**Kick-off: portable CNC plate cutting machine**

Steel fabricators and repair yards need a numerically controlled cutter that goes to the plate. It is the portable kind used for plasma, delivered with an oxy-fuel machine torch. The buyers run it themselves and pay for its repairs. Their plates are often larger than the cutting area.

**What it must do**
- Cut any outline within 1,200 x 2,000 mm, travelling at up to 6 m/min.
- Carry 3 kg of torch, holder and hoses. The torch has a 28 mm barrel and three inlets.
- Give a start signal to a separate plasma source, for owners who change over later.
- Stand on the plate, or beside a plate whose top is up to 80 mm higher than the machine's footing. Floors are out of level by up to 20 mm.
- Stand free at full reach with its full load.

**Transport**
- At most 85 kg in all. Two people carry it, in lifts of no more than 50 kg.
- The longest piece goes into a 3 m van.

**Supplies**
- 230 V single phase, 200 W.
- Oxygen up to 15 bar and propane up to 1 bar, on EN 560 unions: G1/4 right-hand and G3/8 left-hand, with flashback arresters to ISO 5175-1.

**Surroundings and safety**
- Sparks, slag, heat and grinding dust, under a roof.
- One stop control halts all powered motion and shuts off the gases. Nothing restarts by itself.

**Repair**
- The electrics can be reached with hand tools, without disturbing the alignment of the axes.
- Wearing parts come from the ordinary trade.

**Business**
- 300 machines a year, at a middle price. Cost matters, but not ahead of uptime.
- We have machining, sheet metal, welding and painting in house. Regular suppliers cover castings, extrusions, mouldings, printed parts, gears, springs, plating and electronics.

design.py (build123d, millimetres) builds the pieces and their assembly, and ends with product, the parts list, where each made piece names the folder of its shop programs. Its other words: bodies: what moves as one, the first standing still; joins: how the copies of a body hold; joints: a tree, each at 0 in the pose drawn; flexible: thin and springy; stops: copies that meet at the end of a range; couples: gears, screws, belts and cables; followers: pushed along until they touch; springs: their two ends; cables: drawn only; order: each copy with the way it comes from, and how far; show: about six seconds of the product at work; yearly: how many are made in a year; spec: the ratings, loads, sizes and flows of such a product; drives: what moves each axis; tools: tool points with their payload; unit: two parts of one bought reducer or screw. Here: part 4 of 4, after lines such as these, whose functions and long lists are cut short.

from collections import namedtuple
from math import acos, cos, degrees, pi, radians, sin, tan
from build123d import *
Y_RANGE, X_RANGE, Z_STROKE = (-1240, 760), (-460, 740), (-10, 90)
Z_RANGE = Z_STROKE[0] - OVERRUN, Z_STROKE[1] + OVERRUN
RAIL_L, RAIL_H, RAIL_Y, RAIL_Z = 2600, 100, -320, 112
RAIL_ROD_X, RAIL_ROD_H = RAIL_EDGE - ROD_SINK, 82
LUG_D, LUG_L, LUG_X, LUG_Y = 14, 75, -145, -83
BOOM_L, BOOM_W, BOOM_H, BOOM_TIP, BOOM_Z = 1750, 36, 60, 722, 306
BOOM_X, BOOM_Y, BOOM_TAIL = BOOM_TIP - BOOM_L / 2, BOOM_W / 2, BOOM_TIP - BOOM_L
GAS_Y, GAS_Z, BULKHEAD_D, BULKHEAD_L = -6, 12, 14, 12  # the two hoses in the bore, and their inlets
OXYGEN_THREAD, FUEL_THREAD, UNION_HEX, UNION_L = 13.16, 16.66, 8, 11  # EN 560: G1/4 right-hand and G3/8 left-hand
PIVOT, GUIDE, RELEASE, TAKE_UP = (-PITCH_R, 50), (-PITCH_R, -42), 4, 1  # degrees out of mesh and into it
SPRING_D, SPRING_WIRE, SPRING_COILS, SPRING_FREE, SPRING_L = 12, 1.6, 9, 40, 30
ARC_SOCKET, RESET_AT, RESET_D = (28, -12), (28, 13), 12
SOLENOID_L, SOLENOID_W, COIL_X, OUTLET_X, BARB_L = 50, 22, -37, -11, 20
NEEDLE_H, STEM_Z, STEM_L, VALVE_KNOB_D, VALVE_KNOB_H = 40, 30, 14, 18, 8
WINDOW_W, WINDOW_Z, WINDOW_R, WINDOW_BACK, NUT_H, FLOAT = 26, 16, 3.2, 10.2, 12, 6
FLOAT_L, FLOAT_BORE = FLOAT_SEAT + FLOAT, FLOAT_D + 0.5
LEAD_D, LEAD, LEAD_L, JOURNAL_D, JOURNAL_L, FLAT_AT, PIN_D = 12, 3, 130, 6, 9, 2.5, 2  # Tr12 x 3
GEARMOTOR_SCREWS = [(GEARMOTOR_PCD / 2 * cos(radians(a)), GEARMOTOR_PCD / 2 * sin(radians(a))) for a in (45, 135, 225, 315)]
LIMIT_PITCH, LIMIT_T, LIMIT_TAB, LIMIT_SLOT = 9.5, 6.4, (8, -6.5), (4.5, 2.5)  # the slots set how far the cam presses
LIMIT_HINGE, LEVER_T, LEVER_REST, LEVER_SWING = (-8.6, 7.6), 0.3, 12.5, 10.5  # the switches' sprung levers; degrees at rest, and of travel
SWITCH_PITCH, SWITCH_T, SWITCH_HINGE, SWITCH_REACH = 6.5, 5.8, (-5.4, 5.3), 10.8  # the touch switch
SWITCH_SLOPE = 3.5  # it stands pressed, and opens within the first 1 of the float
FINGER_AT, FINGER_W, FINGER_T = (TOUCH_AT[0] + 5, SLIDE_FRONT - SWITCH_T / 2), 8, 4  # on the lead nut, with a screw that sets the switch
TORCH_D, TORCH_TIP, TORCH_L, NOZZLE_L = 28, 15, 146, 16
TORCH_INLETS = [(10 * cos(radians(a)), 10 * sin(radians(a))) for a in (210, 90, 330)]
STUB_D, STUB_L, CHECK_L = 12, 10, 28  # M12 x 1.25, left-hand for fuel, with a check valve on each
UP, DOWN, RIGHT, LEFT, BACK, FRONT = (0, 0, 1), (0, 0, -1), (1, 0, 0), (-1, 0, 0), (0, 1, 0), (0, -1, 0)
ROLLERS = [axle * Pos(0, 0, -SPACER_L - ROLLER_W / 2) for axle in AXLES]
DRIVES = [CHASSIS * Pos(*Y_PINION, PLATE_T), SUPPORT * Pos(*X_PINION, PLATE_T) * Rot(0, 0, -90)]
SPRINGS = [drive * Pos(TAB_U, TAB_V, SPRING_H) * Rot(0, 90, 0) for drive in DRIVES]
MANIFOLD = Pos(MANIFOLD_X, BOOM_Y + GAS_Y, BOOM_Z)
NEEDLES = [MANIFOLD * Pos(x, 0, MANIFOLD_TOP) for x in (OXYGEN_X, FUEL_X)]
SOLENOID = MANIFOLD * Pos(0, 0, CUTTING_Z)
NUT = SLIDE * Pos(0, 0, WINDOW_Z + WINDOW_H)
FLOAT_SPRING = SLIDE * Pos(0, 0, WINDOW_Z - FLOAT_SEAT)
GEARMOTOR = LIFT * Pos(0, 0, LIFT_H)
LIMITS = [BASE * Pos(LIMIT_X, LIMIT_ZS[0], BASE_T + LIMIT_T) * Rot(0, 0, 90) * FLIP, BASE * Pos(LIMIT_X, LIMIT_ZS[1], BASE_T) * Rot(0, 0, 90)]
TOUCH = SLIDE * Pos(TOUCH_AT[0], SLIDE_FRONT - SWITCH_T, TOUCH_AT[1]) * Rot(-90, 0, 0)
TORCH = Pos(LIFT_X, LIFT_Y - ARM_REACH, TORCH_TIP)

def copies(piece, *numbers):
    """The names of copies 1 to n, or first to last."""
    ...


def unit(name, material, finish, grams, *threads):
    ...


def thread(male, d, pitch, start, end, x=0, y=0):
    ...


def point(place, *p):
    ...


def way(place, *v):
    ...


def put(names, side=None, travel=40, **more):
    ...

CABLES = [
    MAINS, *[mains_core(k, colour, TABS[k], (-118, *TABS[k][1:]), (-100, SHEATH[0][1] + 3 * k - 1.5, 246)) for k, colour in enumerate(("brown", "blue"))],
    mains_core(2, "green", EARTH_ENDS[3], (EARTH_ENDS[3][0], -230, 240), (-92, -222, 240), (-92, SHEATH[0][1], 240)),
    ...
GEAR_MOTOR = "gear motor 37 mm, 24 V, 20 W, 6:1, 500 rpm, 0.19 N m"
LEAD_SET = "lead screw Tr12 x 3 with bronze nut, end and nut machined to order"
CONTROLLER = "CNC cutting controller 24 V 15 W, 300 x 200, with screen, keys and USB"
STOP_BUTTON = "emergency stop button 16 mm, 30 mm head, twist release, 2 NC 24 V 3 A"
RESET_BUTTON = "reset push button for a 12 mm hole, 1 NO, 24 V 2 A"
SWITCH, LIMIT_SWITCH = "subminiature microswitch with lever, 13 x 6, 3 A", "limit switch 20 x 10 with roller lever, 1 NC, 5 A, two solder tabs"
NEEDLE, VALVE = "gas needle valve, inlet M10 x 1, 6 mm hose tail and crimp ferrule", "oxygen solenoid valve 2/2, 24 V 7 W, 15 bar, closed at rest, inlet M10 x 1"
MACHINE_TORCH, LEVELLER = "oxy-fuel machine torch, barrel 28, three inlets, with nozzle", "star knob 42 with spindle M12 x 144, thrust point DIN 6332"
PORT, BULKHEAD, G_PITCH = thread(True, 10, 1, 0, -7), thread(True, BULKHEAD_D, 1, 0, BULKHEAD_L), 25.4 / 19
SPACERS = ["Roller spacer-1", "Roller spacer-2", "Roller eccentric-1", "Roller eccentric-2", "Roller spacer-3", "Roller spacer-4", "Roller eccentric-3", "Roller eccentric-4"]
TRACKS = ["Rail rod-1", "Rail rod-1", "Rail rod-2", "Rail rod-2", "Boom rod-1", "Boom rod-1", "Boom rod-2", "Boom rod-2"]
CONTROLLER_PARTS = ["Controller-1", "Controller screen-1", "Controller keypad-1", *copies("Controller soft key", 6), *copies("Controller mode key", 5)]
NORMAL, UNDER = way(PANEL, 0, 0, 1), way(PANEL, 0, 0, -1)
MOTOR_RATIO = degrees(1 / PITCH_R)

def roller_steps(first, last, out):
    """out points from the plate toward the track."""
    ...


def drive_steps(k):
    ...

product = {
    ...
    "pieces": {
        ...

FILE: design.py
        "Controller": unit(CONTROLLER, "steel", "#5a6088 paint", 2300), "Controller screen": unit(CONTROLLER, "glass", "#3a4846 plastic", 60),
        "Controller keypad": unit(CONTROLLER, "PET", "white plastic", 8), "Controller soft key": unit(CONTROLLER, "PET", "#3f8c8c plastic", 0.3),
        "Controller mode key": unit(CONTROLLER, "PET", "#b4b8d0 plastic", 0.3), "USB stick": unit("USB memory stick, type A", "ABS", "black plastic", 8),
        "Stop button": unit(STOP_BUTTON, "PA6", "black plastic", 10, thread(True, 16, 1, 0, -12)), "Stop button head": unit(STOP_BUTTON, "PA6", "red plastic", 4),
        "Stop button nut": unit("panel nut M16 x 1", "brass", "nickel", 1.4, thread(False, 16, 1, 0, 2)),
        "Reset button": unit(RESET_BUTTON, "stainless steel 304", "stainless steel", 7, thread(True, RESET_D, 0.75, 0, -12)), "Reset button cap": unit(RESET_BUTTON, "stainless steel 304", "stainless steel", 1),
        "Reset button nut": unit("panel nut M12 x 0.75", "brass", "nickel", 1, thread(False, RESET_D, 0.75, 0, 2)),
        "Grommet": unit("split rubber grommet for a 12 mm hole, 12 x 6, 4 mm panel", "rubber", "black rubber", 1.3),
        **{name: unit(f"bulkhead hose fitting M14 x 1, EN 560 {union}, 6 mm tail with crimp ferrule", "brass", "brass", grams, BULKHEAD, thread(True, d, G_PITCH, -UNION_HEX, -UNION_HEX - UNION_L))
           for name, union, d, grams in (("Oxygen inlet", "G1/4 right-hand", OXYGEN_THREAD, 48), ("Fuel inlet", "G3/8 left-hand", FUEL_THREAD, 55))},
        "Bulkhead nut": unit("panel nut M14 x 1", "brass", "brass", 3.3, thread(False, BULKHEAD_D, 1, 0, 4)),
        **{name: unit(f"flashback arrester ISO 5175-1 for {gas}", "brass", "brass", grams, thread(False, d, G_PITCH, 0, 2 - UNION_L))
           for name, gas, d, grams in (("Flashback arrester", "oxygen, G1/4 right-hand", OXYGEN_THREAD, 105), ("Fuel arrester", "fuel gas, G3/8 left-hand", FUEL_THREAD, 115))},
        **{f"{gas} check valve": unit(f"torch non-return valve with flame arrester for {gas.lower()}, nut M12 x 1.25 {hand}-hand, 6 mm tail with crimp ferrule", "brass", "brass", 30,
                                      thread(False, STUB_D, 1.25, 0, 2 - UNION_L)) for gas, hand in (("Oxygen", "right"), ("Fuel", "left"))},
        "Hose tail": unit("hose fitting M10 x 1, 6 mm tail with crimp ferrule", "brass", "brass", 12, PORT),
        "Needle valve": unit(NEEDLE, "brass", "brass", 55, PORT), "Needle valve knob": unit(NEEDLE, "ABS", "white plastic", 3),
        "Solenoid valve": unit(VALVE, "brass", "brass", 190, {**PORT, "to": [7, 0, 0]}, thread(True, 10, 1, 34, 45, COIL_X)),
        "Solenoid coil": unit(VALVE, "copper", "#70786c plastic", 70), "Solenoid cap": unit(VALVE, "PA6", "black plastic", 3, thread(False, 10, 1, 0, 10)),
        "Lifter motor": unit(GEAR_MOTOR, "steel", "zinc steel", 165, *[thread(False, 3, 0.5, 0, 6, *p) for p in GEARMOTOR_SCREWS]),
        "Lifter motor shaft": unit(GEAR_MOTOR, "steel", "steel", 8),
        "Lead screw": unit(LEAD_SET, "steel C45", "steel", 92), "Lead nut": unit(LEAD_SET, "bronze", "bronze", 43, thread(False, 3, 0.5, -(NUT_H + FINGER_T) / 2, (FINGER_T - NUT_H) / 2, *FINGER_AT)),
        "Circlip": {**unit("shaft circlip DIN 471 10 x 1, groove 9.6 x 1.1", "spring steel", "blackened steel", 0.4), "flexible": True},
        "Coupling pin": {**unit("slotted spring pin ISO 8752 2 x 10, heavy duty, 2.82 kN", "spring steel", "steel", 0.15), "flexible": True},
        "Slide bush": unit("sintered bronze bush 8 x 12 x 12", "sintered bronze", "bronze", 5),
        "Limit switch": unit(LIMIT_SWITCH, "PBT", "black plastic", 1.6), "Limit switch lever": unit(LIMIT_SWITCH, "stainless steel 301", "stainless steel", 0.25),
        "Touch switch": unit(SWITCH, "PBT", "green plastic", 0.5), "Touch switch lever": unit(SWITCH, "stainless steel 301", "stainless steel", 0.1),
        "Diode": unit("rectifier diode 1N5408, 3 A", "copper", "black plastic", 1.1),
        "Torch": unit(MACHINE_TORCH, "brass", "brass", 680, *[thread(True, STUB_D, 1.25, TORCH_L, TORCH_L + STUB_L, *p) for p in TORCH_INLETS]), "Nozzle": unit(MACHINE_TORCH, "copper", "copper", 12),
    },
    "bodies": {
        "frame": ["Rail-1"],
        "carriage": [
            "Chassis-1", "Boom support-1", "Stop lug-1", "Lug screw-1", "Electrical plate-1", "Power supply-1", "Terminal cover-1", "Relay board-1", "Earth stud-1", "Earth nut-1", "Clip nut-1",
            "Hood-1", "Torch side-1", "Socket side-1", "Heat shield-1", "Socket plate-1", "Mains inlet-1", "Round plug-1", "Fan-1", "Fan filter-1", "Filter mat-1", "USB stick-1",
            "Stop button-1", "Stop button head-1", "Stop button nut-1", "Reset button-1", "Reset button cap-1", "Reset button nut-1", *CONTROLLER_PARTS, *SPACERS,
            *[name for piece, count in {
                "Dowel": 2, "Support screw": 4, "Roller inner ring": 8, "Roller axle": 8, "Axle washer": 8, "Axle nut": 8, "Pivot screw": 4, "Pivot shim": 4, "Spring post": 2, "Post screw": 2,
                "Mesh spring": 2, "Spring sleeve": 2, "Spring washer": 2, "Spring screw": 2, "Electrical plate screw": 3, "Supply screw": 4, "Stepper driver": 2, "Driver nut": 4, "Driver screw": 4,
                "Board spacer": 6, "Board screw": 6, "Earth terminal": 4, "Earth washer": 4, "Earth screw": 3, "Cable clip": 4, "Loom clip": 3, "Clip screw": 7, "Housing screw": 6,
                "Arch cover": 2, "Arch screw": 4, "Shield nut": 6, "Shield spacer": 6, "Shield screw": 6, "Socket plate nut": 4, "Socket plate screw": 4, "Inlet screw": 2, "Inlet nut": 2,
                "Arc socket": 1, "Round socket": 1, "Socket nut": 2, "Fan screw": 4, "Fan nut": 4, "Controller nut": 4, "Controller screw": 4}.items() for name in copies(piece, count)]],
        **{f"{axis} plate": [f"Motor plate-{n}", f"Stepper-{n}", *copies("Stepper screw", 4 * n - 3, 4 * n)] for n, axis in enumerate("YX", 1)},
        **{f"{axis} pinion": [f"Stepper shaft-{n}", f"Pinion-{n}", f"Key-{n}", f"Pinion set screw-{n}"] for n, axis in enumerate("YX", 1)},
        **{f"roller {n}": [f"Roller outer ring-{n}"] for n in range(1, 9)},
        "boom": [
            "Boom-1", "Boom rack-1", "Tail block-1", "Grommet-1", "Oxygen inlet-1", "Fuel inlet-1", "Flashback arrester-1", "Fuel arrester-1", "Cable clip-5", "Cable clip-6", "Gas manifold-1",
            "Solenoid valve-1", "Solenoid coil-1", "Solenoid cap-1", "Head plate-1", "Lifter base-1", "Lifter bottom-1", "Lifter top-1", "Screw bearing outer ring-1", "Bearing ring-1",
            "Lifter motor-1", "Lifter cover-1", "Junction box-1", "Round socket-2", "Socket nut-3", "Round plug-2",
            *[name for piece, count in {
                "Boom rod": 2, "Boom rack screw": 7, "Boom stop": 2, "Boom stop screw": 2, "Boom clip screw": 2, "Boom clip nut": 2, "Tail spacer": 4, "Tail screw": 4, "Bulkhead nut": 2,
                "Hose tail": 2, "Needle valve": 2, "Needle valve knob": 2, "Head bolt": 4, "Head plate screw": 2, "Lifter screw": 4, "End plate screw": 4, "Lifter rod": 2, "Rod set screw": 2,
                "Lifter motor screw": 4, "Limit switch": 2, "Diode": 2, "Limit switch screw": 4, "Limit switch nut": 4, "Cover screw": 4, "Box screw": 2}.items()
              for name in copies(piece, count)]],

        "screw": ["Lifter motor shaft-1", "Coupling-1", "Coupling pin-1", "Circlip-1", "Screw bearing inner ring-1", "Lead screw-1"],
        "nut": ["Lead nut-1", "Touch set screw-1"],
        "slide": ["Lifter slide-1", "Float spring-1", "Touch switch-1", "Lifter tube-1", "Tube set screw-1", "Torch clamp-1", "Torch-1", "Nozzle-1", "Fuel check valve-1",
                  *copies("Oxygen check valve", 2), *copies("Slide bush", 4), *copies("Switch screw", 2), *copies("Pinch screw", 2)],
        "lower limit": ["Limit switch lever-1"], "upper limit": ["Limit switch lever-2"], "touch": ["Touch switch lever-1"],
    },
    "joins": [
        *[[rod, host, "crimp"] for piece, host in (("Rail rod", "Rail-1"), ("Boom rod", "Boom-1")) for rod in copies(piece, 2)],  # the grooves' lips are rolled down on the rods
        *[[f"Weld nut-{k + 1}", f"Foot-{k // 2 + 1}", "weld"] for k in range(4)],  # projection welds
        *[[f"Pad ring-{n}", f"Levelling spindle-{n}", "snap"] for n in range(1, 5)],
        *[[side, "Hood-1", "weld"] for side in ("Torch side-1", "Socket side-1")],  # TIG corner seams, dressed
        ["USB stick-1", "Controller-1", "press"],  # the socket's sprung contacts hold it
        *[[name, host, "press"] for piece, count, host in (
            ("Dowel", 2, "Chassis-1"), ("Driver nut", 4, "Electrical plate-1"), ("Shield nut", 6, "Torch side-1"), ("Socket plate nut", 4, "Socket side-1"),
            ("Earth stud", 1, "Socket side-1"), ("Controller nut", 4, "Hood-1"),
            ("Slide bush", 4, "Lifter slide-1"), ("Lifter tube", 1, "Lifter slide-1"), ("Screw bearing inner ring", 1, "Coupling-1"), ("Coupling pin", 1, "Coupling-1")) for name in copies(piece, count)],
        *[[f"Diode-{n}", f"Limit switch-{n}", "solder"] for n in (1, 2)],
        *[[name, host, "glue"] for n, plate in ((1, "Chassis-1"), (2, "Boom support-1")) for name, host in (  # thread locker
            (f"Pivot screw-{2 * n - 1}", plate), (f"Pivot screw-{2 * n}", plate), (f"Spring screw-{n}", f"Spring post-{n}"),
            (f"Pinion set screw-{n}", f"Pinion-{n}"))],
        ["Touch set screw-1", "Lead nut-1", "glue"],  # thread locker
        *[[name, "Gas manifold-1", "glue"] for name in (*copies("Hose tail", 2), *copies("Needle valve", 2), "Solenoid valve-1")],  # thread sealant approved for oxygen
        ["Torch clamp-1", "Lifter tube-1", "clamp"], ["Torch clamp-1", "Torch-1", "clamp"],
    ],
    "joints": [
        {"name": "Y", "type": "slide", "on": "frame", "moves": "carriage", "at": [0, LUG_Y, RAIL_Z + RAIL_ROD_H], "axis": BACK, "range": Y_RANGE},
        {"name": "X", "type": "slide", "on": "carriage", "moves": "boom", "at": [0, BOOM_Y, BOOM_Z], "axis": RIGHT, "range": X_RANGE},
        {"name": "Z", "type": "slide", "on": "boom", "moves": "nut", "at": point(NUT, 0, 0, 0), "axis": UP, "range": Z_RANGE},
        {"name": "float", "type": "slide", "on": "nut", "moves": "slide", "at": point(NUT, 0, 0, 0), "axis": UP, "range": [0, FLOAT]},
        *[{"name": f"{axis} mesh", "type": "hinge", "on": "carriage", "moves": f"{axis} plate", "at": point(at, *PIVOT, 0), "axis": way(at, 0, 0, 1), "range": [0, RELEASE]}
          for axis, at in zip("YX", DRIVES)],
        *[{"name": f"{axis} pinion", "type": "hinge", "on": f"{axis} plate", "moves": f"{axis} pinion", "at": point(at, 0, 0, 0), "axis": way(at, 0, 0, 1)} for axis, at in zip("YX", DRIVES)],
        {"name": "Z screw", "type": "hinge", "on": "boom", "moves": "screw", "at": point(GEARMOTOR, 0, 0, 0), "axis": UP},
        *[{"name": f"roller {n}", "type": "hinge", "on": "carriage", "moves": f"roller {n}", "at": point(at, 0, 0, 0), "axis": way(at, 0, 0, 1)} for n, at in enumerate(ROLLERS, 1)],
        *[{"name": name, "type": "hinge", "on": "boom", "moves": name, "at": point(at, *LIMIT_HINGE, LIMIT_T / 2), "axis": way(at, 0, 0, -1), "range": [0, LEVER_SWING]}
          for name, at in zip(("lower limit", "upper limit"), LIMITS)],
        {"name": "touch", "type": "hinge", "on": "slide", "moves": "touch", "at": point(TOUCH, *SWITCH_HINGE, SWITCH_T / 2), "axis": way(TOUCH, 0, 0, -1), "range": [SWITCH_SLOPE - LEVER_REST, 0]},
    ],
    "stops": [
        *[{"joint": "Y", "at": at, "between": ["Stop lug-1", f"Buffer-{n}"]} for n, at in enumerate(Y_RANGE, 1)],
        *[{"joint": "X", "at": at, "between": [f"Boom stop-{n}", "Boom support-1"]} for n, at in zip((2, 1), X_RANGE)],
        {"joint": "Z", "at": Z_RANGE[0], "between": ["Lifter slide-1", "Lifter bottom-1"]}, {"joint": "Z", "at": Z_RANGE[1], "between": ["Lifter slide-1", "Lifter top-1"]},
        *[{"joint": "float", "at": at, "between": ["Lifter slide-1", "Lead nut-1"]} for at in (0, FLOAT)],
        {"joint": "Y mesh", "at": 0, "between": ["Pinion-1", "Rail rack-1"]}, {"joint": "X mesh", "at": 0, "between": ["Pinion-2", "Boom rack-1"]},
        *[{"joint": f"{axis} mesh", "at": RELEASE, "between": [f"Motor plate-{n}", f"Pivot screw-{2 * n}"]} for n, axis in enumerate("YX", 1)],
    ],
    "couples": [
        {"follows": "Y pinion", "drive": "Y", "ratio": MOTOR_RATIO, "between": ["Pinion-1", "Rail rack-1"]},
        {"follows": "X pinion", "drive": "X", "ratio": -MOTOR_RATIO, "between": ["Pinion-2", "Boom rack-1"]},
        {"follows": "Z screw", "drive": "Z", "ratio": -360 / LEAD, "between": ["Lead screw-1", "Lead nut-1"], "unit": True},
        *[{"follows": f"roller {n}", "drive": "Y" if n < 5 else "X", "between": [f"Roller outer ring-{n}", track], "friction": True} for n, track in enumerate(TRACKS, 1)],
    ],
    "springs": [
        *[{"copy": f"Mesh spring-{n}", "from": [f"{axis} plate", point(at, 0, 0, 0)], "to": ["carriage", point(at, 0, 0, SPRING_L)]} for n, (axis, at) in enumerate(zip("YX", SPRINGS), 1)],
        {"copy": "Float spring-1", "from": ["slide", point(FLOAT_SPRING, 0, 0, 0)], "to": ["nut", point(FLOAT_SPRING, 0, 0, FLOAT_L)]}],
    "followers": [  # each lever is sprung in its switch
        *[{"joint": name, "between": [f"Limit switch lever-{n}", "Lifter slide-1"], "toward": -1} for n, name in enumerate(("lower limit", "upper limit"), 1)],
        {"joint": "touch", "between": ["Touch switch lever-1", "Touch set screw-1"], "toward": -1}],
    # Y and X: 0.7 N m running, 5:1, on a 10 mm pitch radius; over the peak the pinion rides out against its spring.
    # Z: 0.19 N m on a 3 mm lead at 35 %; the screw's bearing takes 630 N along its axis.
    "drives": [
        {"joint": "Y", "by": ["Stepper-1", "Stepper shaft-1"], "rated": 300, "peak": 360, "speed": 100},
        {"joint": "X", "by": ["Stepper-2", "Stepper shaft-2"], "rated": 300, "peak": 360, "speed": 100},
        {"joint": "Z", "by": ["Lifter motor-1", "Lifter motor shaft-1"], "rated": 135, "peak": 270, "speed": 25}],
    "tools": [{"on": "Nozzle-1", "at": point(TORCH, 0, 0, 0), "payload_kg": 3}],
    "cables": CABLES,
    "order": [
        put("Rail-1"), put("Rail rod-1", LEFT), put("Rail rod-2", RIGHT), put("Rail rack-1", UP), put(copies("Rail rack screw", 13), UP),
        put(copies("Slot nut", 4), BACK, 500), put(copies("Slot nut", 5, 8), FRONT, 360),
        *[step for n in (1, 2) for step in ({"group": f"foot {n}", "steps": [put(f"Foot-{n}"), put(copies("Weld nut", 2 * n - 1, 2 * n), DOWN)]}, put(f"@foot {n}", DOWN))],
        put(copies("Foot screw", 8), DOWN, 50),
        *[put([f"Levelling spindle-{n}", f"Levelling knob-{n}"], UP, 120) for n in range(1, 5)], put(copies("Lock nut", 4), DOWN, 80),
        *[put([f"Levelling pad-{n}", f"Pad ring-{n}"], DOWN) for n in range(1, 5)],
        {"group": "carriage", "steps": [
            put("Chassis-1"), put(copies("Dowel", 2), UP), *roller_steps(1, 4, DOWN), put("Stop lug-1", DOWN), put("Lug screw-1", UP), put("Spring post-1", UP), put("Post screw-1", DOWN),
            {"group": "support", "steps": [put("Boom support-1"), *roller_steps(5, 8, BACK), put("Spring post-2", FRONT), put("Post screw-2", BACK)]},
            put("@support", UP, 160), put(copies("Support screw", 4), DOWN)]},
        put("@carriage", BACK, 1300), put(copies("Buffer block", 2), LEFT), put(copies("Block screw", 4), LEFT, 50), put("Buffer-1", BACK), put("Buffer-2", FRONT),
        {"group": "boom", "steps": [
            put("Boom-1"), put("Boom rod-1", DOWN), put("Boom rod-2", UP), put("Boom rack-1", FRONT), put(copies("Boom rack screw", 7), FRONT),
            *[step for n, end in ((1, LEFT), (2, RIGHT)) for step in (put(f"Cable clip-{n + 4}", end), put(f"Boom clip nut-{n}", end), put(f"Boom clip screw-{n}", BACK))],
            {"group": "tail", "steps": [put("Tail block-1"), put(["Oxygen inlet-1", "Fuel inlet-1"], LEFT), put(copies("Bulkhead nut", 2), RIGHT), put("Grommet-1", BACK)]},
            put(copies("Tail spacer", 4), LEFT), put("@tail", LEFT), put(copies("Tail screw", 4), LEFT), put(["Flashback arrester-1", "Fuel arrester-1"], LEFT)]},
        put("@boom", LEFT, 960), put(copies("Boom stop", 2), FRONT), put(copies("Boom stop screw", 2), FRONT), *drive_steps(1), *drive_steps(0),
        {"group": "tray", "steps": [put("Electrical plate-1"), put(copies("Driver nut", 4), BACK), put("Cable clip-4", FRONT), put("Clip screw-4", FRONT), put("Clip nut-1", BACK)]},
        put("@tray", UP), put(copies("Electrical plate screw", 3), UP), put(copies("Cable clip", 3) + copies("Loom clip", 3), UP), put(copies("Clip screw", 3) + copies("Clip screw", 5, 7), UP),
        put(["Power supply-1", "Terminal cover-1"], UP, 190), put(copies("Supply screw", 4), BACK), put(copies("Stepper driver", 2), UP, 70), put(copies("Driver screw", 4), FRONT),
        put(copies("Board spacer", 6), UP), put("Relay board-1", UP), put(copies("Board screw", 6), UP),
        put(copies("Earth washer", 2, 4), UP), put(copies("Earth terminal", 2, 4), UP), put(copies("Earth screw", 3), UP),
        {"group": "housing", "steps": [
            put("Hood-1"), put(copies("Controller nut", 4), UNDER),
            {"group": "torch side", "steps": [put("Torch side-1"), put(copies("Shield nut", 6), LEFT)]}, put("@torch side", RIGHT),
            {"group": "socket side", "steps": [put("Socket side-1"), put(copies("Socket plate nut", 4), RIGHT), put("Earth stud-1", LEFT)]}, put("@socket side", LEFT),
            put("Earth washer-1", RIGHT), put("Earth terminal-1", RIGHT), put("Earth nut-1", RIGHT),
            put("Fan-1", RIGHT), put(["Fan filter-1", "Filter mat-1"], LEFT), put(copies("Fan screw", 4), LEFT, 50), put(copies("Fan nut", 4), RIGHT), put("Round socket-1", RIGHT), put("Socket nut-2", LEFT),
            {"group": "sockets", "steps": [
                put("Socket plate-1"), put("Mains inlet-1", LEFT), put(copies("Inlet screw", 2), LEFT), put(copies("Inlet nut", 2), RIGHT), put("Arc socket-1", RIGHT), put("Socket nut-1", LEFT),
                put(["Reset button-1", "Reset button cap-1"], LEFT), put("Reset button nut-1", RIGHT)]},
            put("@sockets", LEFT), put(copies("Socket plate screw", 4), LEFT)]},
        put("Arch cover-1", RIGHT, 20), put(copies("Arch screw", 2), RIGHT), put("Arch cover-2", LEFT, 20), put(copies("Arch screw", 3, 4), LEFT),
        put("@housing", UP, 260), put(copies("Housing screw", 3), RIGHT), put(copies("Housing screw", 4, 6), LEFT),
        {"group": "controller", "steps": [put(CONTROLLER_PARTS), put(["Stop button-1", "Stop button head-1"], NORMAL), put("Stop button nut-1", UNDER)]},
        put("@controller", NORMAL, 100), put(copies("Controller screw", 4), NORMAL), put("USB stick-1", NORMAL),
        put(copies("Shield spacer", 6), RIGHT), put("Heat shield-1", UP, 140), put(copies("Shield screw", 6), RIGHT),
        {"group": "manifold", "steps": [
            put("Gas manifold-1"), *[put([f"Needle valve-{n}", f"Needle valve knob-{n}"], UP) for n in (1, 2)], put(["Solenoid valve-1", "Solenoid coil-1", "Solenoid cap-1"], LEFT),
            put(copies("Hose tail", 2), LEFT), put("Head plate-1", FRONT), put(copies("Head plate screw", 2), FRONT)]},
        put("@manifold", RIGHT, 60), put(copies("Head bolt", 4), FRONT),
        {"group": "lifter", "steps": [
            put("Lifter bottom-1"), put(copies("Lifter rod", 2), UP), put("Rod set screw-1", LEFT, 10), put("Rod set screw-2", RIGHT, 10),
            {"group": "slide", "steps": [
                put("Lifter slide-1"), put(copies("Slide bush", 2), DOWN), put(copies("Slide bush", 3, 4), UP), put("Lifter tube-1", DOWN), put("Tube set screw-1", FRONT, 10),
                put("Float spring-1", UP), put("Lead nut-1", FRONT), put("Lead screw-1", UP, 125), put(["Touch switch-1", "Touch switch lever-1"], FRONT), put(copies("Switch screw", 2), FRONT),
                put("Touch set screw-1", DOWN, 10)]},
            put("@slide", UP, 300),
            {"group": "motor", "steps": [
                put("Lifter top-1"),
                {"group": "bearing", "steps": [put("Coupling-1"), put(["Screw bearing inner ring-1", "Screw bearing outer ring-1"], DOWN), put("Circlip-1", DOWN)]},
                put("@bearing", UP), put("Bearing ring-1", UP), put(["Lifter motor-1", "Lifter motor shaft-1"], UP), put(copies("Lifter motor screw", 4), DOWN)]},
            put("@motor", UP), put("Coupling pin-1", BACK, 12),
            {"group": "base", "steps": [
                put("Lifter base-1"), *[put([f"Limit switch-{n}", f"Limit switch lever-{n}"], FRONT) for n in (1, 2)], put(copies("Limit switch screw", 4), FRONT),
                put(copies("Limit switch nut", 4), BACK), put(copies("Diode", 2), FRONT), put("Round socket-2", FRONT), put("Socket nut-3", BACK)]},
            put("@base", BACK), put(copies("End plate screw", 4), BACK), put("Junction box-1", FRONT, 50), put(copies("Box screw", 2), BACK)]},
        put("@lifter", FRONT), put(copies("Lifter screw", 4), FRONT, 60), put("Lifter cover-1", FRONT, 60), put(copies("Cover screw", 2), LEFT), put(copies("Cover screw", 3, 4), RIGHT),
        {"group": "torch", "steps": [put("Torch clamp-1"), put(["Torch-1", "Nozzle-1"], UP, 110), put("Pinch screw-1", RIGHT), put([*copies("Oxygen check valve", 2), "Fuel check valve-1"], UP)]},
        put("@torch", DOWN, 20), put("Pinch screw-2", RIGHT), put("Round plug-1", LEFT), put("Round plug-2", BACK),
    ],
    "show": [
        {"move": {"Z": 80}, "seconds": 0.4}, {"move": {"X": -300, "Y": 200}, "seconds": 0.6}, {"move": {"Z": 0}, "seconds": 0.5},  # the lifter waits in fast travel
        {"move": {"Y": -900}, "seconds": 1.3, "steady": True}, {"move": {"X": 500}, "seconds": 1, "steady": True},
        {"move": {"Y": 200}, "seconds": 1.3, "steady": True}, {"move": {"X": -300}, "seconds": 1, "steady": True},
        {"move": {"Z": 80}, "seconds": 0.4}, {"move": {"X": 0, "Y": 0}, "seconds": 0.4}, {"move": {"Z": 0}, "seconds": 0.3}],
    "spec": {
        "grams": 70500,
        "volts": 230, "watts": 200,
        "mates": [["Flashback arrester-1", "G1/4"], ["Fuel arrester-1", "G3/8"]],
        "flows": [
            {"of": "oxygen", "bar": 15, "bore": 4, "in": point(MANIFOLD, -22, 0, GAS_Z), "out": point(SOLENOID, OUTLET_X, 0, SOLENOID_W / 2 + 5 + BARB_L)},
            {"of": "propane", "bar": 1, "bore": 4, "in": point(MANIFOLD, -22, 0, -GAS_Z), "out": point(NEEDLES[1], 0, 0, NEEDLE_H + BARB_L - 3)}]},
}
